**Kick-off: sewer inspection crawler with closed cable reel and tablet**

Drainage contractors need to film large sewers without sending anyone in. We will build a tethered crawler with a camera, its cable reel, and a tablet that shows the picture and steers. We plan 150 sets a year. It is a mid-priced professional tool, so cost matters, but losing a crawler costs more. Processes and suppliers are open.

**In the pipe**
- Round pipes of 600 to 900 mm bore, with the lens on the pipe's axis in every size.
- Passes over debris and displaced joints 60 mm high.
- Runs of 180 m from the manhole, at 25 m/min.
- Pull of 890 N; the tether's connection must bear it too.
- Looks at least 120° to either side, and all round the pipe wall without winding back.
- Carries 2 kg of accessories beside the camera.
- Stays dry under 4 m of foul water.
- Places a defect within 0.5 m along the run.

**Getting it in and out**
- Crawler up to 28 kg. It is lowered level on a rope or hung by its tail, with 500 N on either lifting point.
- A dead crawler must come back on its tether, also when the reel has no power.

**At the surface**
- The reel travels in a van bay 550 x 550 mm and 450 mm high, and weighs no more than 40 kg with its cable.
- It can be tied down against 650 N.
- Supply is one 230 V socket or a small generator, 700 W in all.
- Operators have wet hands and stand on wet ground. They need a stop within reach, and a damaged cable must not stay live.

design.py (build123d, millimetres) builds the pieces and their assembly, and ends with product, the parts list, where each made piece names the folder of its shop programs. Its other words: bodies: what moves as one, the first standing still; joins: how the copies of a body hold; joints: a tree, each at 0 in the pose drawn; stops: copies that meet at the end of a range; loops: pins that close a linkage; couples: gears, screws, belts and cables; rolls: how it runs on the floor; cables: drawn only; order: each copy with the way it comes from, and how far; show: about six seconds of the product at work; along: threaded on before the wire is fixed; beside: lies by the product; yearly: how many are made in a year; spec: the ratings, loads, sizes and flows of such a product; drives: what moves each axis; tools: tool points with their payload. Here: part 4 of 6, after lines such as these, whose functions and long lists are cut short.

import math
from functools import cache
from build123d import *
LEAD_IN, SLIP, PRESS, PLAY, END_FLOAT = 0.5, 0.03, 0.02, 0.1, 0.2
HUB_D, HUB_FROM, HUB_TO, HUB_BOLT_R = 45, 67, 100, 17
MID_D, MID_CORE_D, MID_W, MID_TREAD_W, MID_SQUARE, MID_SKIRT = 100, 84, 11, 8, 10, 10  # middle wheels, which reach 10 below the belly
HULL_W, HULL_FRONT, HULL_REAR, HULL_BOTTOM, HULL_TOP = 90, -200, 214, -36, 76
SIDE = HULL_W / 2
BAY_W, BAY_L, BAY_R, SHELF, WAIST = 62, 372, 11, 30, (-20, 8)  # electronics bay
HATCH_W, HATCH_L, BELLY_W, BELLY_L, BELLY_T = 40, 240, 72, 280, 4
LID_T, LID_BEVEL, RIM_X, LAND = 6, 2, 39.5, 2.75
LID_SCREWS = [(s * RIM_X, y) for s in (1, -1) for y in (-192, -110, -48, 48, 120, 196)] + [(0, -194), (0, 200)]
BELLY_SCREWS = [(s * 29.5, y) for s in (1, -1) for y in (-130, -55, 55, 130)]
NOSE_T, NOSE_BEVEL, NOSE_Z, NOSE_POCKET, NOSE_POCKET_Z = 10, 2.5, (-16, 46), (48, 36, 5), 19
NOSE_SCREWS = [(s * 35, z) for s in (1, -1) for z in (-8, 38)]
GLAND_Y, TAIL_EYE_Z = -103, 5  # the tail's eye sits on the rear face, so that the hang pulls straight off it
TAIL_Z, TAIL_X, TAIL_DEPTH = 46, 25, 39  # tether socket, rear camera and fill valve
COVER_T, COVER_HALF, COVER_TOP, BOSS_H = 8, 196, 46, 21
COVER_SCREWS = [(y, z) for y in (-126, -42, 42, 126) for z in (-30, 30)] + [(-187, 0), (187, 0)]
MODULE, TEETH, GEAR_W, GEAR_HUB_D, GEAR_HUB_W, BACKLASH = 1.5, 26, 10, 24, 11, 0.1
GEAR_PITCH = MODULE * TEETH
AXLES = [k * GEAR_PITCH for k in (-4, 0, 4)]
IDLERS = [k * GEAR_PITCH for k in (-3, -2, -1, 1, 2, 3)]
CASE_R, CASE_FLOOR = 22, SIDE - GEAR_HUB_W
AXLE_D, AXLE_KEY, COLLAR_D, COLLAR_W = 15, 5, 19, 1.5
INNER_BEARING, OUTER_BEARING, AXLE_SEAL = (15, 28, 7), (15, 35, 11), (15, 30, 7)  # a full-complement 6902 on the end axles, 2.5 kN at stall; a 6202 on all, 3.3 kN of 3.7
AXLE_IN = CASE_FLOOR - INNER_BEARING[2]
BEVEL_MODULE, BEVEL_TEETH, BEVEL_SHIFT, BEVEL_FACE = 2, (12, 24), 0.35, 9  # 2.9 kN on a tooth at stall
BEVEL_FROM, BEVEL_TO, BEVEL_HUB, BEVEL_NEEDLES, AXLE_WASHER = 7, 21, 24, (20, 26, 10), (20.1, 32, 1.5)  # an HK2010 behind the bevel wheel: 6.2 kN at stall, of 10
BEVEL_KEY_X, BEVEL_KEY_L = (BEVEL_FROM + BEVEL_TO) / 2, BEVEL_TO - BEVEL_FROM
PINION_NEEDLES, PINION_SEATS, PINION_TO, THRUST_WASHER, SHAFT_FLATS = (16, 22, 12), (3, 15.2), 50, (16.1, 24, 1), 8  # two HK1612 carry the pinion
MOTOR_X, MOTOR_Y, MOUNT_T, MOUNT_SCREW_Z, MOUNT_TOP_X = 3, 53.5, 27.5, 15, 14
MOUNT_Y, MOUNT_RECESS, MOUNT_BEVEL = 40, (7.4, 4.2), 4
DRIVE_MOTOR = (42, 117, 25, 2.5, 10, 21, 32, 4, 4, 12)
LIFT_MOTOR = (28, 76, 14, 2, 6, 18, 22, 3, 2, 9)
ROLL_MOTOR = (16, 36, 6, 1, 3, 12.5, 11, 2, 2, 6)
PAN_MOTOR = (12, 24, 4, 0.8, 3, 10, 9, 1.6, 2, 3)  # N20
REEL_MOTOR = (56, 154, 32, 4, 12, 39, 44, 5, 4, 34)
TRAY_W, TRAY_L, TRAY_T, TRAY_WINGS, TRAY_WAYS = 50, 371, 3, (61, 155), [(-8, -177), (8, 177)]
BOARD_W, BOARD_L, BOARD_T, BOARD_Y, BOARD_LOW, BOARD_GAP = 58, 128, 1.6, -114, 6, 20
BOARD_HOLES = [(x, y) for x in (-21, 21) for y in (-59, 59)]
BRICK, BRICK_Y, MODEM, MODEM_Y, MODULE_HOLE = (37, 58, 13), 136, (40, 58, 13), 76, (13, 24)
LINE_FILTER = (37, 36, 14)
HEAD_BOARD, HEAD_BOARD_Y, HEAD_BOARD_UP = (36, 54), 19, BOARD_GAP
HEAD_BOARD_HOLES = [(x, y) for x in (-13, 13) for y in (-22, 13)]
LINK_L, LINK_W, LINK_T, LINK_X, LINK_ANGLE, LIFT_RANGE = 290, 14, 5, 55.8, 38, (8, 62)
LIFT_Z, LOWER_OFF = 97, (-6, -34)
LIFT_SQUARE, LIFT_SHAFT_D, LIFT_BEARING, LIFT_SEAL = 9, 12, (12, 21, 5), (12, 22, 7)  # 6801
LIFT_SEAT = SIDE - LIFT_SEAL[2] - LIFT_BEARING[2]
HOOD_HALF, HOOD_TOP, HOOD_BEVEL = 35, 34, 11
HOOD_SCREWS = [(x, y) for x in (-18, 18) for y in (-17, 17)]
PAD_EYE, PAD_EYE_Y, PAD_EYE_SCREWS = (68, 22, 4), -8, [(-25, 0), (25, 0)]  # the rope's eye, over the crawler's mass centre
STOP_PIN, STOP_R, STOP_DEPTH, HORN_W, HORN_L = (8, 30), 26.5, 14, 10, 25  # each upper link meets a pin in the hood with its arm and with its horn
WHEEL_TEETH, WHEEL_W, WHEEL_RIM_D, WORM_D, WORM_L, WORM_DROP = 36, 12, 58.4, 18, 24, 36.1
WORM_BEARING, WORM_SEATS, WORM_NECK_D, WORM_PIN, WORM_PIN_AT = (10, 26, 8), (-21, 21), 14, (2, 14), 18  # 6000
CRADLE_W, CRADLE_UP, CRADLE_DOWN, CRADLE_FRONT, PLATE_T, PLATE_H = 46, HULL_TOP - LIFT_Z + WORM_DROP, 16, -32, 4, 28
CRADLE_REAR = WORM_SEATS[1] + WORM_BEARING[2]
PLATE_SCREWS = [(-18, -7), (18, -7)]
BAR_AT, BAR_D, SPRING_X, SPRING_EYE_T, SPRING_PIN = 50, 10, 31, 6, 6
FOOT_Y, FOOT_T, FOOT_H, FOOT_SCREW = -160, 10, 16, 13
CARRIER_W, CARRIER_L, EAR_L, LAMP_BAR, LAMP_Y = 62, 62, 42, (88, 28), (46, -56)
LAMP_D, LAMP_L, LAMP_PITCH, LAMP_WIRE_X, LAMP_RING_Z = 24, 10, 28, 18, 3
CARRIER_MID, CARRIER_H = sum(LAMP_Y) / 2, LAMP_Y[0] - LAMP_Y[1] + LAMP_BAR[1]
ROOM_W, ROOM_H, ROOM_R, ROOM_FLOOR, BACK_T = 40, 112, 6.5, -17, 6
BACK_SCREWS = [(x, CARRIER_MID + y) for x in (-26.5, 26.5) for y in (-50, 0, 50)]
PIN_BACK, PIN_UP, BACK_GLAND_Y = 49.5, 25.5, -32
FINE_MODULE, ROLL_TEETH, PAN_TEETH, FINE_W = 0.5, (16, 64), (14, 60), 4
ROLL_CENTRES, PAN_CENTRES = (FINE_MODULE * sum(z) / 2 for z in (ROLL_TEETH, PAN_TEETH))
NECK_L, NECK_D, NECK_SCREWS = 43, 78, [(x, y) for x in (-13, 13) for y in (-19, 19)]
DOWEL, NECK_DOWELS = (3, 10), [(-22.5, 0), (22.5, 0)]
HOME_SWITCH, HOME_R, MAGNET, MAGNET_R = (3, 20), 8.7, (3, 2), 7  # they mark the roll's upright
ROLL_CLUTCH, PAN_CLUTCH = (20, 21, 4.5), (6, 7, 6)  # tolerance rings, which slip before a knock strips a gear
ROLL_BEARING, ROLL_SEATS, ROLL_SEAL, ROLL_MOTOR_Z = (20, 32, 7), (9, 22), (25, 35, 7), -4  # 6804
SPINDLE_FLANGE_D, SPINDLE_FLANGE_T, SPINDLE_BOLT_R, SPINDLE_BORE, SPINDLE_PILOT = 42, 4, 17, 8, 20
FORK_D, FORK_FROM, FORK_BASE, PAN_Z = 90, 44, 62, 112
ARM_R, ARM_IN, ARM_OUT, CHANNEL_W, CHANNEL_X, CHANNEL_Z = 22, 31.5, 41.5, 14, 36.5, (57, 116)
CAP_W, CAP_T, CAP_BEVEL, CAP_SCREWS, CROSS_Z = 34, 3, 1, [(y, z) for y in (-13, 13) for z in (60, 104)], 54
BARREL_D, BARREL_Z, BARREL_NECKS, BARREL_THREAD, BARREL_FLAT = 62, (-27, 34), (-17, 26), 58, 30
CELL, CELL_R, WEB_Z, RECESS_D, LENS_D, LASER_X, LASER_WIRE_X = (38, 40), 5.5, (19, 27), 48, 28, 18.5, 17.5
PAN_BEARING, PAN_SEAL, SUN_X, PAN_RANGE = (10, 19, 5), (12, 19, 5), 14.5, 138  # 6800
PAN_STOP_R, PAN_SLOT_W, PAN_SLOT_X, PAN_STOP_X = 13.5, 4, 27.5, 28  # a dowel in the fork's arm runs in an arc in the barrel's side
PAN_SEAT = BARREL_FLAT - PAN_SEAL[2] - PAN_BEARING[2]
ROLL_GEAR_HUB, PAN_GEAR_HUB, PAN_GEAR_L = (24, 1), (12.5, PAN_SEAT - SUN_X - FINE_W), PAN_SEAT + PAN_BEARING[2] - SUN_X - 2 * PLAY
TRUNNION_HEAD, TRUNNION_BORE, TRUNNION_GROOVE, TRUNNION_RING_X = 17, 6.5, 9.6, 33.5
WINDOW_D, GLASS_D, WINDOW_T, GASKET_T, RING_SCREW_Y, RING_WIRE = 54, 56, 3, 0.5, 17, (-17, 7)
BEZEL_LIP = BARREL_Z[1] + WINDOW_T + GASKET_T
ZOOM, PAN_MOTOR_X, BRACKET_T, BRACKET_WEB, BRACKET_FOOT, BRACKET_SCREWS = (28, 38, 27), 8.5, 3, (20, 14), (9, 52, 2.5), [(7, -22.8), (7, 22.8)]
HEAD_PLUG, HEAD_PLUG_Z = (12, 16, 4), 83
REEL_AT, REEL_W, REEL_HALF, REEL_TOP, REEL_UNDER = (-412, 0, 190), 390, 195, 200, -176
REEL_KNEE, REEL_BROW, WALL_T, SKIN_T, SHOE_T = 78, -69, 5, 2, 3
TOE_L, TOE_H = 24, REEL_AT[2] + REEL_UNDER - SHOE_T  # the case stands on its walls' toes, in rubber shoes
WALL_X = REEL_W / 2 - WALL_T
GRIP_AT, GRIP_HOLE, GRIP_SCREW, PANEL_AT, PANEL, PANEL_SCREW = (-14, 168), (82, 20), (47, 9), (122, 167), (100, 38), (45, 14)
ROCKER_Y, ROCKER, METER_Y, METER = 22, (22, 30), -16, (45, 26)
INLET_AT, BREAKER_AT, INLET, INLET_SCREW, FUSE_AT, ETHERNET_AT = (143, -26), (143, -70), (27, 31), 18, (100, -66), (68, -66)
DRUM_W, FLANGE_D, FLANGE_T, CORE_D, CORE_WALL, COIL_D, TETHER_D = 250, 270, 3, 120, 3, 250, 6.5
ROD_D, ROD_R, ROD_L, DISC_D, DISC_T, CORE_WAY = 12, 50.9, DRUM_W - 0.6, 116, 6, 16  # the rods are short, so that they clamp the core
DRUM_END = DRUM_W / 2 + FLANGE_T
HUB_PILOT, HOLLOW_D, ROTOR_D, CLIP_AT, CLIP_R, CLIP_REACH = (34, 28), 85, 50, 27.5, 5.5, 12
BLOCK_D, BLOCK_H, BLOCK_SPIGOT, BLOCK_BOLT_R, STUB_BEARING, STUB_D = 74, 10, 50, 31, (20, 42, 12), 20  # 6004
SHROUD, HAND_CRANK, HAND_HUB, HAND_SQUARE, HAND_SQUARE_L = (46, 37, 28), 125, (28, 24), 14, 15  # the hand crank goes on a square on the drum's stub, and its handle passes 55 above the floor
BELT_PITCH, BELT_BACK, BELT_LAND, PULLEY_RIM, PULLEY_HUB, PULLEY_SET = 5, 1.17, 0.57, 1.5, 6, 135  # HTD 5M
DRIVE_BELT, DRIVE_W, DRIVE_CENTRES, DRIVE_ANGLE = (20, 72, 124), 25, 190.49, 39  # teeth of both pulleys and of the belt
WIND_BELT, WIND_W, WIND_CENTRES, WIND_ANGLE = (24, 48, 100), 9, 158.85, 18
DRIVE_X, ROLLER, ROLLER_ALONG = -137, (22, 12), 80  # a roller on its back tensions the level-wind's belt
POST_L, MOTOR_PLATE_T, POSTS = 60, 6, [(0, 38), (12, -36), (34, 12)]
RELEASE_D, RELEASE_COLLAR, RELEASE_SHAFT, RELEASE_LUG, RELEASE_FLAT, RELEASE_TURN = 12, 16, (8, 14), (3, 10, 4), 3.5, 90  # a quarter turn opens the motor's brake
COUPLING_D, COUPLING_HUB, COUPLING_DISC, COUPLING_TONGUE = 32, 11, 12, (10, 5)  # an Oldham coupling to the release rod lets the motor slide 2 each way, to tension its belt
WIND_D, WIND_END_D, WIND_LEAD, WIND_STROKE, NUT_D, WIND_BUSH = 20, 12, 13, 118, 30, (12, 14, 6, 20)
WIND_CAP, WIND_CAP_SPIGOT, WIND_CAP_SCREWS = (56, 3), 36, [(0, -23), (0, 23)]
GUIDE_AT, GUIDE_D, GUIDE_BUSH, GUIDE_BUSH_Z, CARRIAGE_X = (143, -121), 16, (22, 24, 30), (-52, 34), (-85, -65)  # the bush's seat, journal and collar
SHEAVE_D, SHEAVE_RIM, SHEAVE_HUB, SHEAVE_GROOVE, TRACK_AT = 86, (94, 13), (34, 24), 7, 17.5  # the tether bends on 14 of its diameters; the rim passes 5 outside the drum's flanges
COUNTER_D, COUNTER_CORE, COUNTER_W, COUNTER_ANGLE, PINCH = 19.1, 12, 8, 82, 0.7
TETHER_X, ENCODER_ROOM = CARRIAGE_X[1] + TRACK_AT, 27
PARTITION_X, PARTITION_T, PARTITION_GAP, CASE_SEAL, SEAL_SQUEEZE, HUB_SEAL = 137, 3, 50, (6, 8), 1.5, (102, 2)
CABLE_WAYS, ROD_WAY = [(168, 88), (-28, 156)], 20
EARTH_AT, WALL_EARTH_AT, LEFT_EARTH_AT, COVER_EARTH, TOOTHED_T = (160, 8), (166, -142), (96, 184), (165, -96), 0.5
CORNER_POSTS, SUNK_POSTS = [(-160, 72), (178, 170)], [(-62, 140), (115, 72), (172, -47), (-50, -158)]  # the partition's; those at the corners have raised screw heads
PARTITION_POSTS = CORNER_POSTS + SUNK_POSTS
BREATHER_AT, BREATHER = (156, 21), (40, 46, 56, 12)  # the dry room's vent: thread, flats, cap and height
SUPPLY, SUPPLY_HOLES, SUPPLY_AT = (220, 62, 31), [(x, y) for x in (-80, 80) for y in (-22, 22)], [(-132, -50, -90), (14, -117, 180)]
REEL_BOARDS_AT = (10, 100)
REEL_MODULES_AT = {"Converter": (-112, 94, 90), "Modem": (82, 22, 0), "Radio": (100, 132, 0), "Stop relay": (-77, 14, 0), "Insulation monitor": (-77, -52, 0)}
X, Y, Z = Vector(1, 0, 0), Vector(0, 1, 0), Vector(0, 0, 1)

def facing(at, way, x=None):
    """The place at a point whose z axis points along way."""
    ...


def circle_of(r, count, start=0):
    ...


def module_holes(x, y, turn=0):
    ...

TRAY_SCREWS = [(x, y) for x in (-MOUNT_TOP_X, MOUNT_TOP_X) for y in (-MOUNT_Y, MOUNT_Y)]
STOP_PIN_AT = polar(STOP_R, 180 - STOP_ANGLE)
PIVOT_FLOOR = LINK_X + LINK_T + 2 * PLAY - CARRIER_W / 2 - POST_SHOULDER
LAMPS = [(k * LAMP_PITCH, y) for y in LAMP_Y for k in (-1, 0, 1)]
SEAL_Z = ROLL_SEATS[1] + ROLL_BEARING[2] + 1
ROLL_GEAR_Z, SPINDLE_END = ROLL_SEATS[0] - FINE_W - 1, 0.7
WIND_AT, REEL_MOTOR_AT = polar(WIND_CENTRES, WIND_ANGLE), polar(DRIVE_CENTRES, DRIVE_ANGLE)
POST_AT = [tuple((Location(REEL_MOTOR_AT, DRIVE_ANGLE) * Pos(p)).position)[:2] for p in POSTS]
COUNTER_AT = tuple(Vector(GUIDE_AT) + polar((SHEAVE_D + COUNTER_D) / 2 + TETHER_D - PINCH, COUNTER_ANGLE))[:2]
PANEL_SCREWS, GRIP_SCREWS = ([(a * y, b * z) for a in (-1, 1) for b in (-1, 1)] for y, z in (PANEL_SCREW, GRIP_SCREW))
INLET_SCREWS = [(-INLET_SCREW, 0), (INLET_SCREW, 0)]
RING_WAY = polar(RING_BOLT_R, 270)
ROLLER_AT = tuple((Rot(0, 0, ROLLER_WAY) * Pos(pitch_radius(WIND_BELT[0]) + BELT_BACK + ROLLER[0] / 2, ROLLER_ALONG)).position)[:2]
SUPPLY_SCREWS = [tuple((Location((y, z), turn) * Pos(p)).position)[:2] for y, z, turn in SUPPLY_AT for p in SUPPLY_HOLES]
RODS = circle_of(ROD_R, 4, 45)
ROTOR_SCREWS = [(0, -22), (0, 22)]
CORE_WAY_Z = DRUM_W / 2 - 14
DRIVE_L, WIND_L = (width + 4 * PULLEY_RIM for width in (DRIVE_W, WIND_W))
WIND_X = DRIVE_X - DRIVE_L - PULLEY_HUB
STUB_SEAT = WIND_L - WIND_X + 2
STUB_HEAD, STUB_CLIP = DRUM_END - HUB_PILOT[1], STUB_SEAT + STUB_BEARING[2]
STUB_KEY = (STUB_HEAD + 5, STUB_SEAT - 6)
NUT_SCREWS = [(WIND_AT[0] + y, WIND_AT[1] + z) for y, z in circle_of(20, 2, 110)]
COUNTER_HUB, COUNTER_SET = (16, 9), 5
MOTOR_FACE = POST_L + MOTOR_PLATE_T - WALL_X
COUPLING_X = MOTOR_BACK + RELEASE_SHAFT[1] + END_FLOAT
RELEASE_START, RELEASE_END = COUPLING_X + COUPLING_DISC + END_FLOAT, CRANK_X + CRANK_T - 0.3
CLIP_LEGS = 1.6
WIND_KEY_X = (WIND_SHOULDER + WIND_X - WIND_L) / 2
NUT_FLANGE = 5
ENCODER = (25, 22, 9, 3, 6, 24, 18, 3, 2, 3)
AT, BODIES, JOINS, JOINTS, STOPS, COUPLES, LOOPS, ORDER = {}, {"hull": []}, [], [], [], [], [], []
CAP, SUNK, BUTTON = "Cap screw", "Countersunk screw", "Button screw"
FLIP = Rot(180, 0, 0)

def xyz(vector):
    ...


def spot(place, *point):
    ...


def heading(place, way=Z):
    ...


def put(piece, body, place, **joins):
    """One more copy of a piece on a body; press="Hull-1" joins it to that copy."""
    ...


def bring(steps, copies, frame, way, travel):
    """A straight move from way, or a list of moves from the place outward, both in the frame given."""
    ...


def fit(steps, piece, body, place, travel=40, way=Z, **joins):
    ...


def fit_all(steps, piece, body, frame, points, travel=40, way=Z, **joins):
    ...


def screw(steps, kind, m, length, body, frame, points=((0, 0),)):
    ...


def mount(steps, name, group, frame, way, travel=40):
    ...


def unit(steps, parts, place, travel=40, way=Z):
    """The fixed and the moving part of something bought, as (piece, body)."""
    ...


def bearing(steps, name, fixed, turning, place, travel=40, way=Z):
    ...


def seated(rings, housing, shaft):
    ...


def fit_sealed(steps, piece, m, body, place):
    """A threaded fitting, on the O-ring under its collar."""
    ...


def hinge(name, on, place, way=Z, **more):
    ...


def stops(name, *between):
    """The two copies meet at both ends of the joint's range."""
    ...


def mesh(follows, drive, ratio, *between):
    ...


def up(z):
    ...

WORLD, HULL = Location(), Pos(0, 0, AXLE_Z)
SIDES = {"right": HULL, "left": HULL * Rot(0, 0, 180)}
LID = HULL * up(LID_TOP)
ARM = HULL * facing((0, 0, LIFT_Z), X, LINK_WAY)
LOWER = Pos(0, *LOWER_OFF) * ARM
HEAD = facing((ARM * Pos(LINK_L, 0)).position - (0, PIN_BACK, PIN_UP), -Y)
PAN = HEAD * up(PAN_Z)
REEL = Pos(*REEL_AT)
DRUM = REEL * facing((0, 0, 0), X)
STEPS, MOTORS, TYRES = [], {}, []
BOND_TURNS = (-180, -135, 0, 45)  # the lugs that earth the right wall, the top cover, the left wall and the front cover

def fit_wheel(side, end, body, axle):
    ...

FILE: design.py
def fit_drive_motor(side, frame):
    group, face, body = [], frame * facing((MOTOR_X, MOTOR_Y, 0), -Y), f"{side} pinion"
    housing = fit(group, "Motor mount", "hull", face * Pos(-MOTOR_X, 0))
    for z in PINION_SEATS:
        fit(group, "Pinion bearing", "hull", face * up(z), press=housing)
    MOTORS[f"{side} rear axle"] = unit(group, [("Drive motor", "hull"), ("Drive motor shaft", body)], face, way=-Z)
    screw(group, CAP, 4, 30, "hull", face * up(MOUNT_T - MOUNT_RECESS[1]), circle_of(DRIVE_MOTOR[6] / 2, 4))
    fit(group, "Thrust washer", body, face * up(MOUNT_T), 15)
    apex = frame * facing((MOTOR_X, 0, 0), Y, -X)
    pinion = fit(group, "Bevel pinion", body, apex, way=-Z, glue=MOTORS[f"{side} rear axle"][1])
    wheel = fit(group, "Bevel wheel", f"{side} middle axle", frame * facing((MOTOR_X, 0, 0), X))  # it is lowered in mesh, and its axle is pushed through it
    mount(STEPS, f"{side} motor", group, WORLD, Z, 120)
    for s in (1, -1):
        screw(STEPS, SUNK, 4, 16, "hull", frame * facing((s * CASE_FLOOR, MOUNT_Y, 0), s * X), [(0, MOUNT_SCREW_Z), (0, -MOUNT_SCREW_Z)])
    hinge(body, "hull", apex)
    return pinion, wheel


def fit_train(side, frame, bevels):
    across, train, shafts = frame * facing((0, 0, 0), X), {}, {}
    fit(STEPS, "Bevel wheel bearing", "hull", across * up(CASE_FLOOR - AXLE_WASHER[2] - BEVEL_NEEDLES[2] - 0.3), press="Hull-1")
    for y, end in zip(AXLES, ("front", "middle", "rear") if side == "right" else ("rear", "middle", "front")):
        group, axle, body = [], across * Pos(y, 0), f"{side} {end} axle"
        shaft = fit(group, "Middle axle" if end == "middle" else "End axle", body, axle)
        JOINS.append([bearing(group, "6202", "hull", body, axle * up(SIDE + COLLAR_W), 60)[1], shaft, "press"])  # pressed home on the bench, while an anvil reaches the axle's end
        fit(group, "Key 5x10", body, axle * up(CASE_FLOOR + GEAR_HUB_W / 2), 15, X)
        train[y] = body, fit(group, "Axle gear", body, axle * up(CASE_FLOOR), way=-Z, press=shaft)
        if end == "middle":  # the bevel wheel's thrust passes through race, gear and collar to the 6202; the washer stops the axle inward
            fit(group, "Bevel wheel race", body, axle * up(BEVEL_TO), way=-Z, press=shaft)
            fit(group, "Axle thrust washer", body, axle * up(CASE_FLOOR - AXLE_WASHER[2]), way=-Z)
            fit(group, "Key 5x14", body, axle * up(BEVEL_KEY_X), 15, X)
        else:
            seated(bearing(group, "6902", "hull", body, axle * up(AXLE_IN), way=-Z), "Hull-1", shaft)
        mount(STEPS, body, group, axle, Z, 60)
        hinge(body, "hull", axle * up(SIDE))
        shafts[end] = body, axle, shaft
    fit(STEPS, "Circlip 15", f"{side} middle axle", across * up(BEVEL_FROM - 1), way=[(0, 0, -5), (0, 120, 0)])
    pins = fit_all(STEPS, "Idler pin", "hull", across * up(AXLE_IN), [(y, 0) for y in IDLERS], press="Hull-1")
    for number, y in enumerate(IDLERS, 1):
        group, body = [], f"{side} idler {number}"
        place = across * Pos(y, 0, CASE_FLOOR + PLAY) * Rot(0, 0, round(y / GEAR_PITCH) % 2 * 180 / TEETH)
        train[y] = body, fit(group, "Idler gear", body, place)
        fit(group, "Needle bearing", body, place * up(0.3), press=train[y][1])
        mount(STEPS, body, group, place, Z)
        hinge(body, "hull", place)
    line = [train[y] for y in sorted(train, reverse=side == "right")]
    for (drive, driver), (follows, follower) in zip(line, line[1:]):
        mesh(follows, drive, -1, follower, driver)
    mesh(f"{side} pinion", f"{side} middle axle", -BEVEL_TEETH[1] / BEVEL_TEETH[0], *bevels)
    fit(STEPS, "Gear case cord", "hull", across * up(SIDE - 0.8))
    group = []
    cover = fit(group, "Side cover", "hull", across * up(SIDE))
    for body, axle, shaft in shafts.values():
        fit(group, "Axle seal", "hull", axle * up(SIDE + BOSS_H - AXLE_SEAL[2]), press=cover)
    mount(STEPS, f"{side} cover", group, across, Z, 70)
    screw(STEPS, SUNK, 4, 16, "hull", across * up(SIDE + COVER_T), COVER_SCREWS)
    return shafts


def fit_boards(steps, body, frame):
    """The drive board and the main board above it; the frame lies on their plate."""
    fit_all(steps, "Standoff M3x6", body, frame, BOARD_HOLES, 15)
    fit(steps, "Drive board", body, frame * up(BOARD_LOW))
    fit_all(steps, "Standoff M3x20", body, frame * up(BOARD_LOW + BOARD_T), BOARD_HOLES, 15)
    fit(steps, "Main board", body, frame * up(BOARD_LOW + BOARD_T + BOARD_GAP))
    screw(steps, CAP, 3, 6, body, frame * up(BOARD_LOW + 2 * BOARD_T + BOARD_GAP), BOARD_HOLES)


def fit_module(steps, piece, body, frame):
    """A converter carries the filter that keeps the modem's carrier out of the supplies and the converters."""
    holes = module_holes(0, 0)
    fit(steps, piece, body, frame)
    if piece == "Converter":
        fit(steps, "Line filter", body, frame * up(BRICK[2]))
        screw(steps, CAP, 3, 30, body, frame * up(BRICK[2] + LINE_FILTER[2]), [holes.pop(0)])
    screw(steps, CAP, 3, 16, body, frame * up(BRICK[2]), holes)


def fit_tray():
    group, top = [], HULL * up(SHELF + TRAY_T)
    fit(group, "Tray", "hull", HULL * up(SHELF))
    fit_module(group, "Converter", "hull", top * Pos(0, BRICK_Y))
    fit_module(group, "Modem", "hull", top * Pos(0, MODEM_Y))
    mount(STEPS, "tray", group, WORLD, Z, 70)
    screw(STEPS, CAP, 3, 8, "hull", top, TRAY_SCREWS)
    fit_boards(STEPS, "hull", top * Pos(0, BOARD_Y))

def fit_lid():
    hood_steps, worm_steps, cradle_steps, group = [], [], [], []
    hood = fit(hood_steps, "Lift hood", "hull", HULL * up(LIFT_Z))
    wheel = fit(hood_steps, "Worm wheel", "lift", ARM, 70, Vector(heading(ARM.inverse(), -Z)))
    shaft_steps = []
    shaft = fit(shaft_steps, "Lift shaft", "lift", ARM)
    fit(shaft_steps, "Key 5x22", "lift", ARM, 15, X)
    mount(hood_steps, "lift shaft", shaft_steps, ARM, Z, 120)
    fit(hood_steps, "Wheel spacer", "lift", ARM * up(-LIFT_SEAT), 60, -Z)
    for end in (ARM, ARM * FLIP):
        seated(bearing(hood_steps, "6801", "hull", "lift", end * up(LIFT_SEAT)), hood, shaft)
        fit(hood_steps, "Lift seal", "hull", end * up(SIDE - LIFT_SEAL[2]), press=hood)
    for s in (1, -1):
        fit(hood_steps, "Stop pin", "hull", HULL * up(LIFT_Z) * facing((s * (SIDE - STOP_DEPTH), *STOP_PIN_AT), s * X), 25, press=hood)
    eye = HULL * Pos(0, PAD_EYE_Y, LIFT_Z + HOOD_TOP)
    fit(hood_steps, "Pad eye", "hull", eye, 15)
    screw(hood_steps, SUNK, 6, 16, "hull", eye * up(PAD_EYE[2]), PAD_EYE_SCREWS)
    cradle = HULL * up(LIFT_Z - WORM_DROP)
    axis = cradle * facing((0, 0, 0), Y) * Rot(0, 0, 270 - (90 + 180 - LINK_ANGLE) % (360 / WHEEL_TEETH) * WHEEL_TEETH)  # a groove under the lowest tooth
    face = cradle * facing((0, CRADLE_REAR + PLATE_T, 0), -Y)
    MOTORS["lift"] = [put("Lift motor", "hull", face), put("Lift motor shaft", "worm", axis * Rot(0, 180, 0) * up(-CRADLE_REAR - PLATE_T))]
    bring(worm_steps, MOTORS["lift"], face, Z, 40)
    fit(worm_steps, "Lift motor plate", "hull", face)
    screw(worm_steps, SUNK, 3, 8, "hull", face * up(PLATE_T), circle_of(LIFT_MOTOR[6] / 2, 2))
    spindle = []
    worm = fit(spindle, "Worm", "worm", axis)
    seated(bearing(spindle, "6000", "hull", "worm", axis * up(WORM_SEATS[1])), "Worm cradle-1", worm)
    seated(bearing(spindle, "6000", "hull", "worm", axis * up(WORM_SEATS[0] - WORM_BEARING[2]), way=-Z), "Worm cradle-1", worm)
    mount(worm_steps, "worm", spindle, axis, -Z)
    fit(worm_steps, "Spring pin 2x14", "worm", axis * facing((0, 0, WORM_PIN_AT), Y), 25, press=worm)
    fit(cradle_steps, "Worm cradle", "hull", cradle)
    mount(cradle_steps, "worm drive", worm_steps, axis, Z, 80)
    screw(cradle_steps, CAP, 3, 10, "hull", face * Rot(0, 180, 0), PLATE_SCREWS)
    fit(group, "Lid", "hull", HULL * up(HULL_TOP))
    fit(group, "Hood cord", "hull", LID * up(-0.6))
    mount(group, "hood", hood_steps, WORLD, Z, 60)
    mount(group, "cradle", cradle_steps, WORLD, -Z)
    screw(group, CAP, 4, 45, "hull", cradle * up(-CRADLE_DOWN) * FLIP, HOOD_SCREWS)
    fit_sealed(group, "Cable gland", 12, "hull", LID * Pos(0, GLAND_Y))
    fit(STEPS, "Lid cord", "hull", HULL * up(HULL_TOP - 0.8))
    mount(STEPS, "lid", group, WORLD, Z, 70)
    screw(STEPS, SUNK, 4, 14, "hull", LID, LID_SCREWS)
    hinge("lift", "hull", ARM, -Z, range=[a - LINK_ANGLE for a in LIFT_RANGE])  # the controller sets its count on the lower stop, at low current, and then keeps 2 degrees off both
    stops("lift", "Upper link-1", "Stop pin-1")
    hinge("worm", "hull", axis)
    mesh("worm", "lift", WHEEL_TEETH, worm, wheel)


def fit_links():
    group, bar = [], ARM * Pos(BAR_AT, 0)
    fit(group, "Spring bar", "lift", bar)
    for (side, frame), s in zip(SIDES.items(), (1, -1)):
        spring, foot = [], LID * Pos(s * RIM_X, FOOT_Y)
        low, high = Vector(spot(LID, s * SPRING_X, FOOT_Y, FOOT_H)), Vector(spot(bar, 0, 0, s * SPRING_X))
        rod, tube = facing(low, high - low, X.cross(high - low)), facing(high, low - high, X.cross(high - low))
        bring(spring, [put("Gas spring rod", f"{side} spring rod", rod), put("Gas spring tube", f"{side} spring tube", tube)], WORLD, Z, 40)
        fit(spring, "Spring foot", "hull", foot, way=s * X)
        fit(spring, "Shoulder screw 6x8", "hull", foot * facing((-s * FOOT_T / 2, 0, FOOT_H), -s * X), 25)
        mount(group, f"{side} gas spring", spring, WORLD, s * X, 60)
        fit(group, "Bar spacer", "lift", bar * (Location() if s > 0 else FLIP) * up(SPRING_X + SPRING_EYE_T / 2 + PLAY))
        hinge(f"{side} spring rod", "hull", rod, Y)
        JOINTS.append({"name": f"{side} spring tube", "type": "slide", "on": f"{side} spring rod", "moves": f"{side} spring tube", "at": xyz(low), "axis": heading(rod), "range": [-14, 19.5]})
        LOOPS.append({"between": [f"{side} spring tube", "lift"], "at": xyz(high), "axis": [1, 0, 0]})
    mount(STEPS, "gas springs", group, WORLD, Z, 60)
    screw(STEPS, CAP, 4, 20, "hull", LID * up(6), [(s * RIM_X, FOOT_Y + k * FOOT_SCREW) for s in (1, -1) for k in (1, -1)])
    for side, turn in zip(SIDES, (Location(), FLIP)):
        for piece, body, frame, eyes in (("Upper link", "lift", ARM * turn, [LINK_L]), ("Lower link", f"{side} lower link", LOWER * turn, [0, LINK_L])):
            group = []
            link = fit(group, piece, body, frame * up(LINK_X) * (Location() if side == "right" else up(LINK_T) * FLIP))
            fit_all(group, "Pivot bush", body, frame * up(LINK_X) * FLIP, [(x, 0) for x in eyes], 15, press=link)
            if piece == "Lower link":
                fit(STEPS, "Pivot spacer", "hull", frame * up(SIDE))
            mount(STEPS, f"{side} {piece.lower()}", group, frame, Z)
        fit(STEPS, "Washer M5", "lift", ARM * turn * up(LINK_X + LINK_T), 15)
        screw(STEPS, BUTTON, 5, 10, "lift", ARM * turn * up(LINK_X + LINK_T + 1.2))
        fit(STEPS, "Lock nut M6", "lift", ARM * turn * Pos(BAR_AT, 0, LINK_X + LINK_T), 15)  # run up snug only: the spring's eye must turn
        fit(STEPS, "Shoulder screw 8x16", "hull", LOWER * turn * up(SIDE), 35)
        hinge(f"{side} lower link", "hull", LOWER * turn * up(LINK_X))
        LOOPS.append({"between": [f"{side} lower link", "carrier"], "at": spot(LOWER * turn, LINK_L, 0, LINK_X), "axis": [1, 0, 0]})


def camera_steps():
    motor, group, rings = [], [], {}
    fit(motor, "Pan bracket", "camera pan", PAN)
    face = PAN * facing((PAN_MOTOR_X, 0, -PAN_CENTRES), X)
    MOTORS["camera pan"] = unit(motor, [("Pan motor", "camera pan"), ("Pan motor shaft", "pan pinion")], face, way=-Z)
    screw(motor, CAP, 1.6, 5, "camera pan", face * up(BRACKET_T), circle_of(PAN_MOTOR[6] / 2, 2))
    pinion = fit(motor, "Pan pinion", "pan pinion", face * up(SUN_X - PAN_MOTOR_X), 15, glue=MOTORS["camera pan"][1])
    barrel = fit(group, "Barrel", "camera pan", PAN)
    ends = {"Gear trunnion": PAN * facing((0, 0, 0), X), "Cable trunnion": PAN * facing((0, 0, 0), -X)}
    for pin, end in ends.items():
        rings[pin] = bearing(group, "6800", "camera pan", "camera roll", end * up(PAN_SEAT), 20)
        JOINS.append([rings[pin][0], barrel, "press"])
        fit(group, "Pan seal", "camera pan", end * up(BARREL_FLAT - PAN_SEAL[2]), 20, press=barrel)
    clutch, hub = [], ends["Gear trunnion"] * up(SUN_X)
    sun = fit(clutch, "Pan gear", "camera roll", hub, glue=rings["Gear trunnion"][1])
    JOINS.append([fit(clutch, "Pan clutch ring", "camera roll", hub * up(PAN_GEAR_L - PAN_CLUTCH[2] - 0.5), 15, press=sun), "Gear trunnion-1", "press"])
    mount(group, "pan gear", clutch, hub, [(0, 0, -7), (0, -60, 0)])
    fit(group, "Zoom camera", "camera pan", PAN, 70, -Z)
    fit_all(group, "Laser", "camera pan", PAN * up(WEB_Z[1] - 7), [(-LASER_X, 0), (LASER_X, 0)], 25, glue=barrel)
    fit(group, "Lead sleeve", "camera pan", PAN * Pos(*RING_WIRE, WEB_Z[0]), 25, press=barrel)
    fit(group, "LED ring", "camera pan", PAN * up(WEB_Z[1]), 20)
    screw(group, CAP, 2, 16, "camera pan", PAN * up(WEB_Z[1] + BOARD_T), [(0, -RING_SCREW_Y), (0, RING_SCREW_Y)])
    mount(group, "pan motor", motor, PAN, -Z)
    screw(group, SUNK, 2, 6, "camera pan", PAN * up(BARREL_Z[0] - BRACKET_FOOT[2]) * FLIP, BRACKET_SCREWS)
    fit(group, "Window O-ring", "camera pan", PAN * up(BARREL_Z[1] - 0.6), 15)
    fit(group, "Window", "camera pan", PAN * up(BARREL_Z[1]), 15)
    fit(group, "Window gasket", "camera pan", PAN * up(BEZEL_LIP - GASKET_T), 15)
    fit(group, "Bezel", "camera pan", PAN, 25)
    fit(group, "Dome O-ring", "camera pan", PAN * up(BARREL_NECKS[0] - 2), 20, -Z)
    fit(group, "Dome", "camera pan", PAN, 25, -Z)
    hinge("camera pan", "camera roll", PAN, X, range=[-PAN_RANGE, PAN_RANGE])  # the controller sets its count on a stop, and then keeps 3 degrees off both
    hinge("pan pinion", "camera pan", face)
    mesh("pan pinion", "camera pan", PAN_TEETH[1] / PAN_TEETH[0], pinion, sun)
    return group, ends


def fit_head():
    hinge("carrier", "lift", ARM * Pos(LINK_L, 0))
    hinge("camera roll", "carrier", HEAD)
    head, neck, group = [], [], []
    fork = fit(head, "Fork", "camera roll", HEAD)
    fit(head, "Spindle O-ring", "camera roll", HEAD * up(FORK_FROM + 0.6), 15, -Z)
    spindle = fit(head, "Roll spindle", "camera roll", HEAD, 15, -Z)
    screw(head, SUNK, 3, 10, "camera roll", HEAD * up(FORK_FROM - SPINDLE_FLANGE_T) * FLIP, circle_of(SPINDLE_BOLT_R, 4, 45))
    fit(head, "Home magnet", "camera roll", HEAD * Pos(0, MAGNET_R, SPINDLE_END), 15, -Z, glue=spindle)
    # The rotor's leads are drawn into the open channel, and meet the barrel's leads at a plug there before the cap closes it
    stator, rotor = unit(head, [("Roll slip ring", "carrier"), ("Roll slip ring rotor", "camera roll")], HEAD, 20, -Z)
    camera, ends = camera_steps()
    mount(head, "camera", camera, PAN, Z, 80)
    stops("camera pan", "Barrel-1", fit(head, "Dowel 3x10", "camera roll", PAN * facing((PAN_STOP_X + DOWEL[1], 0, -PAN_STOP_R), -X), 20, -Z, glue=fork))  # retaining compound holds and seals it
    for pin, end in ends.items():
        sealed = []
        fit(sealed, pin, "camera roll", end)
        fit(sealed, "Trunnion O-ring", "camera roll", end * up(TRUNNION_RING_X), 25, -Z)
        mount(head, pin.lower(), sealed, end, Z)
        side = end * up(ARM_OUT) * (Location() if pin == "Gear trunnion" else Rot(0, 0, 180))
        if pin == "Cable trunnion":
            fit(head, "Head plug", "camera roll", side * Pos(0, HEAD_PLUG_Z - PAN_Z, CHANNEL_X - ARM_OUT), 15, glue=fork)
        fit(head, "Fork cap cord", "camera roll", side * Pos(0, sum(CHANNEL_Z) / 2 - PAN_Z, -0.6), 15)
        fit(head, "Fork cap", "camera roll", side, 15)
        screw(head, SUNK, 2.5, 8, "camera roll", side * up(CAP_T), [(y, z - PAN_Z) for y, z in CAP_SCREWS])
    housing = fit(neck, "Roll housing", "carrier", HEAD)
    for z, way in zip(ROLL_SEATS, (-Z, Z)):
        seated(bearing(neck, "6804", "carrier", "camera roll", HEAD * up(z), way=way), housing, spindle)
    fit(neck, "Roll seal", "carrier", HEAD * up(SEAL_Z), press=housing)
    mount(head, "neck", neck, HEAD, -Z, 80)
    clutch = []
    gear = fit(clutch, "Roll gear", "camera roll", HEAD * up(ROLL_GEAR_Z) * Rot(0, 0, 180 / ROLL_TEETH[1]))
    JOINS.append([fit(clutch, "Roll clutch ring", "camera roll", HEAD * up(ROLL_GEAR_Z + PLAY), 15, press=gear), spindle, "press"])
    mount(head, "roll gear", clutch, HEAD, -Z)
    fit(head, "Circlip 20", "camera roll", HEAD * up(ROLL_GEAR_Z - 1.2), 35, -Z)
    fit(head, "Neck O-ring", "carrier", HEAD * up(0.6), 15, -Z)
    carrier = fit(group, "Carrier", "carrier", HEAD)
    for x, y in LAMPS:
        sealed, place = [], HEAD * Pos(x, y, -LAMP_L)
        lamp = unit(sealed, [("Lamp", "carrier"), ("Lamp emitter", "carrier")], place)
        fit(sealed, "Lamp O-ring", "carrier", place * up(LAMP_RING_Z), 15, -Z)
        mount(group, lamp[0].lower(), sealed, place, Z, 20)
        JOINS.extend([[lamp[0], carrier, "glue"], [*lamp, "glue"]])  # the O-ring seals it, and retaining compound keeps it in; the emitter comes potted in its lamp
    fit_all(group, "Dowel 3x10", "carrier", HEAD * up(-DOWEL[1] / 2), NECK_DOWELS, 15, press=carrier)
    fit(group, "Home switch", "carrier", HEAD * Pos(0, HOME_R, -HOME_SWITCH[1]), 30, glue=carrier)
    face = HEAD * Pos(0, -ROLL_CENTRES, ROLL_MOTOR_Z)
    MOTORS["camera roll"] = unit(group, [("Roll motor", "carrier"), ("Roll motor shaft", "roll pinion")], face, 80, -Z)
    screw(group, SUNK, 2, 6, "carrier", face * up(-ROLL_MOTOR_Z), circle_of(ROLL_MOTOR[6] / 2, 2))
    pinion = fit(group, "Roll pinion", "roll pinion", face * up(ROLL_GEAR_Z - ROLL_MOTOR_Z), 15, glue=MOTORS["camera roll"][1])
    mount(group, "head", head, HEAD, Z)
    screw(group, CAP, 3, 25, "carrier", HEAD * up(ROOM_FLOOR) * FLIP, NECK_SCREWS)
    JOINS.extend([[stator, carrier, "glue"], [rotor, spindle, "glue"]])  # with soft silicone, so that it floats and can be pushed out
    floor = HEAD * Pos(0, HEAD_BOARD_Y, ROOM_FLOOR) * Rot(0, 180, 0)
    fit_all(group, "Standoff M3x20", "carrier", floor, HEAD_BOARD_HOLES, 60)
    fit(group, "Head board", "carrier", floor * up(HEAD_BOARD_UP))
    screw(group, CAP, 3, 6, "carrier", floor * up(HEAD_BOARD_UP + BOARD_T), HEAD_BOARD_HOLES)
    back = HEAD * up(-CARRIER_L) * Rot(0, 180, 0)
    fit(group, "Carrier cord", "carrier", back * Pos(0, CARRIER_MID, -0.6), 15)
    fit(group, "Carrier cover", "carrier", back, 15)
    screw(group, SUNK, 3, 12, "carrier", back * up(BACK_T), BACK_SCREWS)
    fit_sealed(group, "Cable gland", 12, "carrier", back * Pos(0, BACK_GLAND_Y, BACK_T))
    pivots = [frame * Pos(LINK_L, 0, CARRIER_W / 2) for frame in (ARM, ARM * FLIP, LOWER, LOWER * FLIP)]
    for pivot in pivots:
        fit(group, "Pivot O-ring", "carrier", pivot * up(-0.6), 20)
        fit(group, "Carrier pivot", "carrier", pivot, 25)
    mount(STEPS, "carrier", group, HEAD, Z, 80)
    for pivot in pivots:
        fit(STEPS, "Shoulder screw 8x10", "carrier", pivot * up(PIVOT_FLOOR), 30)
    hinge("roll pinion", "carrier", face)
    mesh("roll pinion", "camera roll", -ROLL_TEETH[1] / ROLL_TEETH[0], pinion, gear)


def fit_crawler():
    fit(STEPS, "Hull", "hull", HULL)
    bevels = {side: fit_drive_motor(side, frame) for side, frame in SIDES.items()}
    axles = {side: fit_train(side, frame, bevels[side]) for side, frame in SIDES.items()}
    belly = HULL * up(HULL_BOTTOM) * FLIP
    fit(STEPS, "Belly cord", "hull", belly * up(-0.8), 15)
    fit(STEPS, "Belly cover", "hull", belly, 15)
    screw(STEPS, SUNK, 4, 12, "hull", belly * up(BELLY_T), BELLY_SCREWS)
    nose = HULL * facing((0, HULL_FRONT, 0), -Y)
    fit(STEPS, "Nose plate", "hull", nose, 15)
    screw(STEPS, SUNK, 4, 16, "hull", nose * up(NOSE_T), NOSE_SCREWS)
    tail = HULL * facing((0, HULL_REAR, TAIL_Z), Y, Z)
    for piece, m, x in (("Tether socket", 20, 0), ("Rear camera", 12, TAIL_X), ("Fill valve", 10, -TAIL_X)):  # the socket first, while a spanner has room round it
        fit_sealed(STEPS, piece, m, "hull", tail * Pos(0, x))
    fit(STEPS, "Tether plug", "hull", tail, 25)
    eye = HULL * facing((0, HULL_REAR, TAIL_EYE_Z), Y)
    fit(STEPS, "Pad eye", "hull", eye, 15)
    screw(STEPS, SUNK, 6, 16, "hull", eye * up(PAD_EYE[2]), PAD_EYE_SCREWS)
    fit_tray()
    fit_lid()
    fit_links()
    fit_head()
    for side, shafts in axles.items():
        group, (body, axle, shaft) = [], shafts["middle"]
        wheel = fit(group, "Middle wheel", body, axle * up(HUB_FROM))
        fit(group, "Middle tread", body, axle * up(HUB_FROM - MID_SKIRT), 15, -Z, glue=wheel)
        mount(STEPS, f"{side} middle wheel", group, axle, Z, 30)
        fit(STEPS, "Washer M5", body, axle * up(HUB_FROM + MID_W), 15)
        screw(STEPS, BUTTON, 5, 10, body, axle * up(HUB_FROM + MID_W + 1.2))
        for end in ("front", "rear"):
            fit_wheel(side, end, *shafts[end][:2])


def drum_steps():
    group, stub_steps, core_steps, ring_steps, left = [], [], [], [], DRUM * FLIP
    fit(group, "Drive hub", "drum", left * up(DRUM_END))
    stub = fit(stub_steps, "Drum stub", "drum", left)
    fit(stub_steps, "Key 6x80", "drum", left * up(sum(STUB_KEY) / 2), 15, X)
    mount(group, "stub", stub_steps, left, -Z, 140)
    fit(group, "Drum flange", "drum", left * up(DRUM_W / 2), 50, -Z)
    fit_all(group, "Drum rod", "drum", DRUM * up((ROD_L - DRUM_W) / 2), RODS)
    screw(group, SUNK, 5, 20, "drum", left * up(DRUM_END + DISC_T), RODS)
    core = fit(core_steps, "Drum core", "drum", DRUM)
    fit(core_steps, "Core grommet", "drum", DRUM * facing((CORE_D / 2 - CORE_WALL - 0.9, 0, CORE_WAY_Z), -X), way=[(0, 0, 8), (0, -40, 0)], press=core)
    mount(group, "core", core_steps, DRUM, Z, 270)
    fit(ring_steps, "Drum flange", "drum", DRUM * up(DRUM_W / 2))
    unit(ring_steps, [("Reel slip ring", "reel"), ("Reel slip ring rotor", "drum")], DRUM * up(DRUM_END))
    screw(ring_steps, CAP, 3, 8, "drum", DRUM * up(DRUM_W / 2) * FLIP, ROTOR_SCREWS)
    clip = DRUM * Pos(CLIP_AT, 0, DRUM_W / 2) * Rot(0, 180, 0)  # it anchors the tether, and three dead turns on the core take the pull
    fit(ring_steps, "Tether clip", "drum", clip, 20)
    screw(ring_steps, BUTTON, 5, 12, "drum", clip * Pos(0, CLIP_REACH, CLIP_LEGS))
    fit(ring_steps, "Lock nut M5", "drum", DRUM * Pos(CLIP_AT, CLIP_REACH, DRUM_END), 90)
    mount(group, "slip ring", ring_steps, DRUM, Z)
    fit(group, "Hollow hub", "drum", DRUM * up(DRUM_END), 90)
    screw(group, SUNK, 5, 20, "drum", DRUM * up(DRUM_END + DISC_T), RODS)
    group.append({"put": [put("Tether", "drum", DRUM)], "in_place": "wound"})
    return group, stub


def wind_steps():
    group, carriage, bush_steps, screw_axis = [], [], [], DRUM * Pos(*WIND_AT)
    slide, counter, sheave = DRUM * up(CARRIAGE_X[0]), DRUM * Pos(*COUNTER_AT, CARRIAGE_X[1] - 4), DRUM * Pos(*GUIDE_AT, CARRIAGE_X[1])
    block = fit(carriage, "Carriage", "level-wind", slide)
    fit(bush_steps, "Guide bush", "level-wind", sheave, press=block)
    fit(bush_steps, "Tether sheave", "sheave", sheave * up(PLAY), 90, -Z)
    mount(carriage, "sheave", bush_steps, DRUM, Z, 70)
    unit(carriage, [("Encoder", "level-wind"), ("Encoder shaft", "counter")], counter, 50, -Z)
    screw(carriage, CAP, 3, 8, "level-wind", counter * up(4), circle_of(ENCODER[6] / 2, 2))
    wheel = counter * up(4 + TRACK_AT - COUNTER_W / 2 - COUNTER_HUB[1]) * Rot(0, 0, 90)
    core = fit(carriage, "Counter wheel", "counter", wheel, 25)
    fit(carriage, "Counter tyre", "counter", wheel * up(COUNTER_HUB[1]), 15, glue=core)
    fit(carriage, "Set screw M3x4", "counter", wheel * facing((ENCODER[4] / 2 + 3.5, 0, COUNTER_SET), X), 15)
    parts = [put("Level-wind screw", "wind screw", screw_axis), put("Level-wind nut", "level-wind", slide * Pos(*WIND_AT))]
    bring(group, parts, DRUM, Z, 40)
    mount(group, "carriage", carriage, DRUM, Z, 240)
    screw(group, CAP, 4, 16, "level-wind", slide * up(-NUT_FLANGE) * FLIP, [(y, -z) for y, z in NUT_SCREWS])
    fit(group, "Guide rod", "reel", DRUM * Pos(*GUIDE_AT), 340)
    fit(group, "Key 4x20", "wind screw", screw_axis * up(WIND_KEY_X), 15, X)
    hinge("wind screw", "reel", screw_axis)
    JOINTS.append({"name": "level-wind", "type": "slide", "on": "reel", "moves": "level-wind", "at": spot(slide, *WIND_AT, 0), "axis": [1, 0, 0], "range": [-WIND_STROKE - TETHER_X, WIND_STROKE - TETHER_X]})
    hinge("counter", "level-wind", counter)
    hinge("sheave", "level-wind", sheave)
    # The screw reverses the nut at each end of its stroke; the ratio is that of one way only
    COUPLES.append({"follows": "level-wind", "drive": "wind screw", "ratio": WIND_LEAD / 360, "between": parts[::-1], "unit": True})
    return group


COUPLING_HUBS = [DRUM * Pos(*REEL_MOTOR_AT) * end for end in (up(COUPLING_X - END_FLOAT - COUPLING_HUB), up(RELEASE_START + COUPLING_HUB) * FLIP * Rot(0, 0, -90))]


def fit_coupling_screw(steps, hub):
    fit(steps, "Set screw M4x12", "brake release", hub * facing((0, RELEASE_FLAT + 12, COUPLING_HUB / 2), Y), 18)


def reel_motor_steps():
    group, axis = [], DRUM * Pos(*REEL_MOTOR_AT)
    plate, left = axis * up(POST_L - WALL_X) * Rot(0, 0, DRIVE_ANGLE), axis * FLIP
    fit(group, "Reel motor plate", "reel", plate)
    *MOTORS["drum"], release = unit(group, [("Reel motor", "reel"), ("Reel motor shaft", "motor pulley"), ("Brake release shaft", "brake release")], left * up(-MOTOR_FACE), 60, -Z)
    screw(group, CAP, 5, 12, "reel", plate * FLIP, circle_of(REEL_MOTOR[6] / 2, 4, 45))
    fit(group, "Key 4x20", "motor pulley", left * up(REEL_MOTOR[5] - 13 - MOTOR_FACE), 15, X)
    pulley = fit(group, "Pulley 20", "motor pulley", left * up(-DRIVE_X))
    fit(group, "Set screw M3x4", "motor pulley", left * Rot(0, 0, PULLEY_SET) * facing((REEL_MOTOR[4] / 2 + 4, 0, -PULLEY_HUB / 2 - DRIVE_X), X), 15)
    fit_all(group, "Motor post", "reel", plate * up(-POST_L), POSTS, way=-Z)
    screw(group, BUTTON, 6, 16, "reel", plate * up(MOTOR_PLATE_T), POSTS)
    coupling = [put("Release coupling hub", "brake release", hub) for hub in COUPLING_HUBS]
    bring(group, [*coupling, put("Release coupling disc", "brake release", axis * up(COUPLING_X))], axis, Z, 20)
    fit_coupling_screw(group, COUPLING_HUBS[0])
    hinge("motor pulley", "reel", axis)
    hinge("brake release", "reel", axis, range=[-RELEASE_TURN, 0], holds_by=[MOTORS["drum"][0], release])  # the brake's springs hold its cam past centre at both ends
    stops("brake release", MOTORS["drum"][0], release)
    return group, pulley


def wall_steps(piece, outside):
    """A side wall with its shoes and its grip; outside is 1 or -1 along the drum."""
    group, turn = [], Location() if outside > 0 else FLIP
    wall = fit(group, piece, "reel", DRUM * up(WALL_X if outside > 0 else -REEL_W / 2))
    fit_all(group, "Shoe", "reel", REEL * up(-REEL_AT[2]), [(outside * (WALL_X + WALL_T / 2), s * (REEL_HALF - TOE_L / 2)) for s in (1, -1)], 15, -Z, glue=wall)
    grip = DRUM * Pos(*GRIP_AT, outside * REEL_W / 2) * turn
    fit(group, "Grip", "reel", grip)
    screw(group, BUTTON, 4, 8, "reel", grip * up(3), GRIP_SCREWS)
    return group, wall


def fit_lugs(steps, place, turns):
    for k, turn in enumerate(turns):
        fit(steps, "Earth lug", "reel", place * up(0.8 * k) * Rot(0, 0, turn), 20)
    fit(steps, "Nut M4", "reel", place * up(0.8 * len(turns)), 20)


def fit_earth(steps, place, turn=0):
    """A lug on a stud; its seat is masked from the coat, and a toothed washer bites into it."""
    fit(steps, "Toothed washer M4", "reel", place, 20)
    fit_lugs(steps, place * up(TOOTHED_T), [turn])


def fit_cover(steps, piece, side, travel):
    group, stud = [], REEL * facing((COVER_EARTH[0], side * REEL_HALF, COVER_EARTH[1]), -side * Y, side * X)
    cover = fit(group, piece, "reel", REEL)
    fit(group, "Earth stud", "reel", stud, 15, -Z, press=cover)
    fit_earth(group, stud * up(SKIN_T))
    mount(steps, piece.lower(), group, WORLD, side * Y, travel)
    return cover


def fit_belt(steps, piece, x, angle, follows, *pulleys):
    """It is looped over the loose pulleys before their shafts go through them."""
    belt = put(piece, "reel", DRUM * up(x) * Rot(0, 0, angle))
    steps.append({"put": [belt], "in_place": "threaded"})
    COUPLES.append({"follows": follows, "drive": "drum", "between": list(pulleys), "belt": belt})


def fit_winch(steps):
    """All that turns is stacked on the left wall, which lies on the bench."""
    block, cap, left = [], [], DRUM * FLIP
    outside, end, roller = left * up(REEL_W / 2), DRUM * Pos(*WIND_AT, -REEL_W / 2) * FLIP, DRUM * Pos(*ROLLER_AT, -WALL_X)
    housing = fit(block, "Bearing block", "reel", outside)
    rings = bearing(block, "6004", "reel", "drum", left * up(STUB_SEAT), way=-Z)
    mount(steps, "bearing block", block, left, Z)
    screw(steps, CAP, 5, 16, "reel", outside * up(BLOCK_H), circle_of(BLOCK_BOLT_R, 4, 45))
    lid = fit(cap, "Level-wind cap", "reel", end)
    fit(cap, "Level-wind bush", "reel", end * up(-WALL_T) * FLIP, 15, press=lid)
    mount(steps, "level-wind cap", cap, end, Z, 20)
    screw(steps, BUTTON, 4, 8, "reel", end * up(WIND_CAP[1]), WIND_CAP_SCREWS)
    fit(steps, "Shim ring 20", "drum", left * up(STUB_SEAT - 2), 25, -Z)
    # The larger pulley's slip hub gives at 2 N m, three times what the level-wind needs; hub and pulley are drawn as one
    pulleys = [fit(steps, piece, body, DRUM * Pos(*at, WIND_X) * FLIP, 40, -Z) for piece, body, at in (("Pulley 48", "wind screw", WIND_AT), ("Pulley 24", "drum", (0, 0)))]
    fit_belt(steps, "Level-wind belt", WIND_X - WIND_L / 2, WIND_ANGLE, "wind screw", *pulleys)
    unit(steps, [("Belt roller stud", "reel"), ("Belt roller", "belt roller")], roller)
    hinge("belt roller", "reel", roller)
    fit(steps, "Plain washer M6", "reel", roller * FLIP * up(WALL_T), 20)
    fit(steps, "Lock nut M6", "reel", roller * FLIP * up(WALL_T + 1.6), 20)
    (motor, pinion), slots = reel_motor_steps(), [(y, -z) for y, z in POST_AT]
    mount(steps, "reel motor", motor, DRUM, Z)
    fit_belt(steps, "Drive belt", DRIVE_X - DRIVE_L / 2, DRIVE_ANGLE, "motor pulley", pinion, fit(steps, "Pulley 72", "drum", left * up(-DRIVE_X), 40, -Z))
    fit_all(steps, "Plain washer M6", "reel", outside, slots, 15)
    screw(steps, BUTTON, 6, 16, "reel", outside * up(1.6), slots)
    drum, stub = drum_steps()
    seated(rings, housing, stub)
    mount(steps, "drum", drum, DRUM, Z, 100)
    fit(steps, "Circlip 20", "drum", left * up(STUB_CLIP))
    fit(steps, "Shroud plug", "reel", outside * up(SHROUD[2]), 15, press=housing)
    mount(steps, "level-wind", wind_steps(), DRUM, Z, 380)
    screw(steps, BUTTON, 6, 16, "reel", DRUM * Pos(*GUIDE_AT, -REEL_W / 2) * FLIP)


def electrics_steps():
    group, top, wet = [], DRUM * up(PARTITION_X + PARTITION_T), DRUM * up(PARTITION_X) * FLIP
    plate = fit(group, "Partition", "reel", DRUM * up(PARTITION_X))
    fit(group, "Case seal", "reel", DRUM * up(PARTITION_X - CASE_SEAL[1]), 15, -Z, glue=plate)
    fit(group, "Hub seal", "reel", top, 15, glue=plate)
    fit_all(group, "Partition grommet", "reel", top, CABLE_WAYS, 15, press=plate)  # the cables are sealed in theirs with silicone
    fit(group, "Rod grommet", "reel", top * Pos(*GUIDE_AT), 15, press=plate)
    fit(group, "Level-wind bush", "reel", DRUM * Pos(*WIND_AT, PARTITION_X) * FLIP, 15, press=plate)
    fit(group, "Level-wind bush", "reel", top * Pos(*REEL_MOTOR_AT), 15, press=plate)
    for y, z, turn in SUPPLY_AT:
        fit(group, "Power supply", "reel", top * Location((y, z), turn))
    screw(group, CAP, 4, 6, "reel", wet, [(y, -z) for y, z in SUPPLY_SCREWS])
    fit_boards(group, "reel", top * Location(REEL_BOARDS_AT, 90))
    for piece, (y, z, turn) in REEL_MODULES_AT.items():
        fit_module(group, piece, "reel", top * Location((y, z), turn))
    screw(group, CAP, 4, 16, "reel", DRUM * Pos(*EARTH_AT, PARTITION_X) * FLIP)
    fit_earth(group, top * Pos(*EARTH_AT), 135)  # the inlet's earth has a nut of its own
    fit_lugs(group, top * Pos(*EARTH_AT, TOOTHED_T + 4), BOND_TURNS)
    fit_all(group, "Partition post", "reel", top, PARTITION_POSTS)
    screw(group, CAP, 4, 10, "reel", wet, [(y, -z) for y, z in PARTITION_POSTS])
    return group

def right_wall_steps():
    (group, wall), outside = wall_steps("Right wall", 1), DRUM * up(REEL_W / 2)
    panel = outside * Pos(*PANEL_AT, SKIN_T)
    fit(group, "Case seal", "reel", DRUM * up(WALL_X - CASE_SEAL[1]), 30, -Z, glue=wall)
    fit(group, "Lead bush", "reel", DRUM * Pos(*RING_WAY, WALL_X) * FLIP, 15, press=wall)
    fit(group, "Level-wind bush", "reel", DRUM * Pos(*REEL_MOTOR_AT, WALL_X) * FLIP, 15, press=wall)
    screw(group, SUNK, 4, 12, "reel", outside, [WALL_EARTH_AT])
    fit_earth(group, DRUM * Pos(*WALL_EARTH_AT, WALL_X) * Rot(0, 180, 0))
    face = fit(group, "Switch panel", "reel", outside * Pos(*PANEL_AT), 15)
    fit_all(group, "Toothed washer M3", "reel", panel, PANEL_SCREWS, 15)
    screw(group, BUTTON, 3, 6, "reel", panel * up(0.4), PANEL_SCREWS)
    fit(group, "Mains switch", "reel", panel * Pos(ROCKER_Y, 0), press=face)
    fit(group, "Meter", "reel", panel * Pos(METER_Y, 0), press=face)
    for piece, at in (("Mains inlet", INLET_AT), ("Residual-current breaker", BREAKER_AT)):
        fit(group, piece, "reel", outside * Pos(*at), 50)
        screw(group, BUTTON, 3, 8, "reel", outside * Pos(*at, 3), INLET_SCREWS)
    for piece, at in (("Tether fuse", FUSE_AT), ("Ethernet socket", ETHERNET_AT)):
        fit_sealed(group, piece, 12, "reel", outside * Pos(*at))
    fit_sealed(group, "Breather", BREATHER[0], "reel", outside * Pos(*BREATHER_AT))
    fit(group, "Breather nut", "reel", DRUM * Pos(*BREATHER_AT, WALL_X) * FLIP * Rot(0, 0, 30), 20)
    fit(group, "Release rod", "brake release", DRUM * Pos(*REEL_MOTOR_AT), 40, -Z)
    mount(group, "electrics", electrics_steps(), DRUM, -Z, 100)
    screw(group, SUNK, 4, 12, "reel", outside, SUNK_POSTS)
    screw(group, BUTTON, 4, 12, "reel", outside, CORNER_POSTS)
    return group
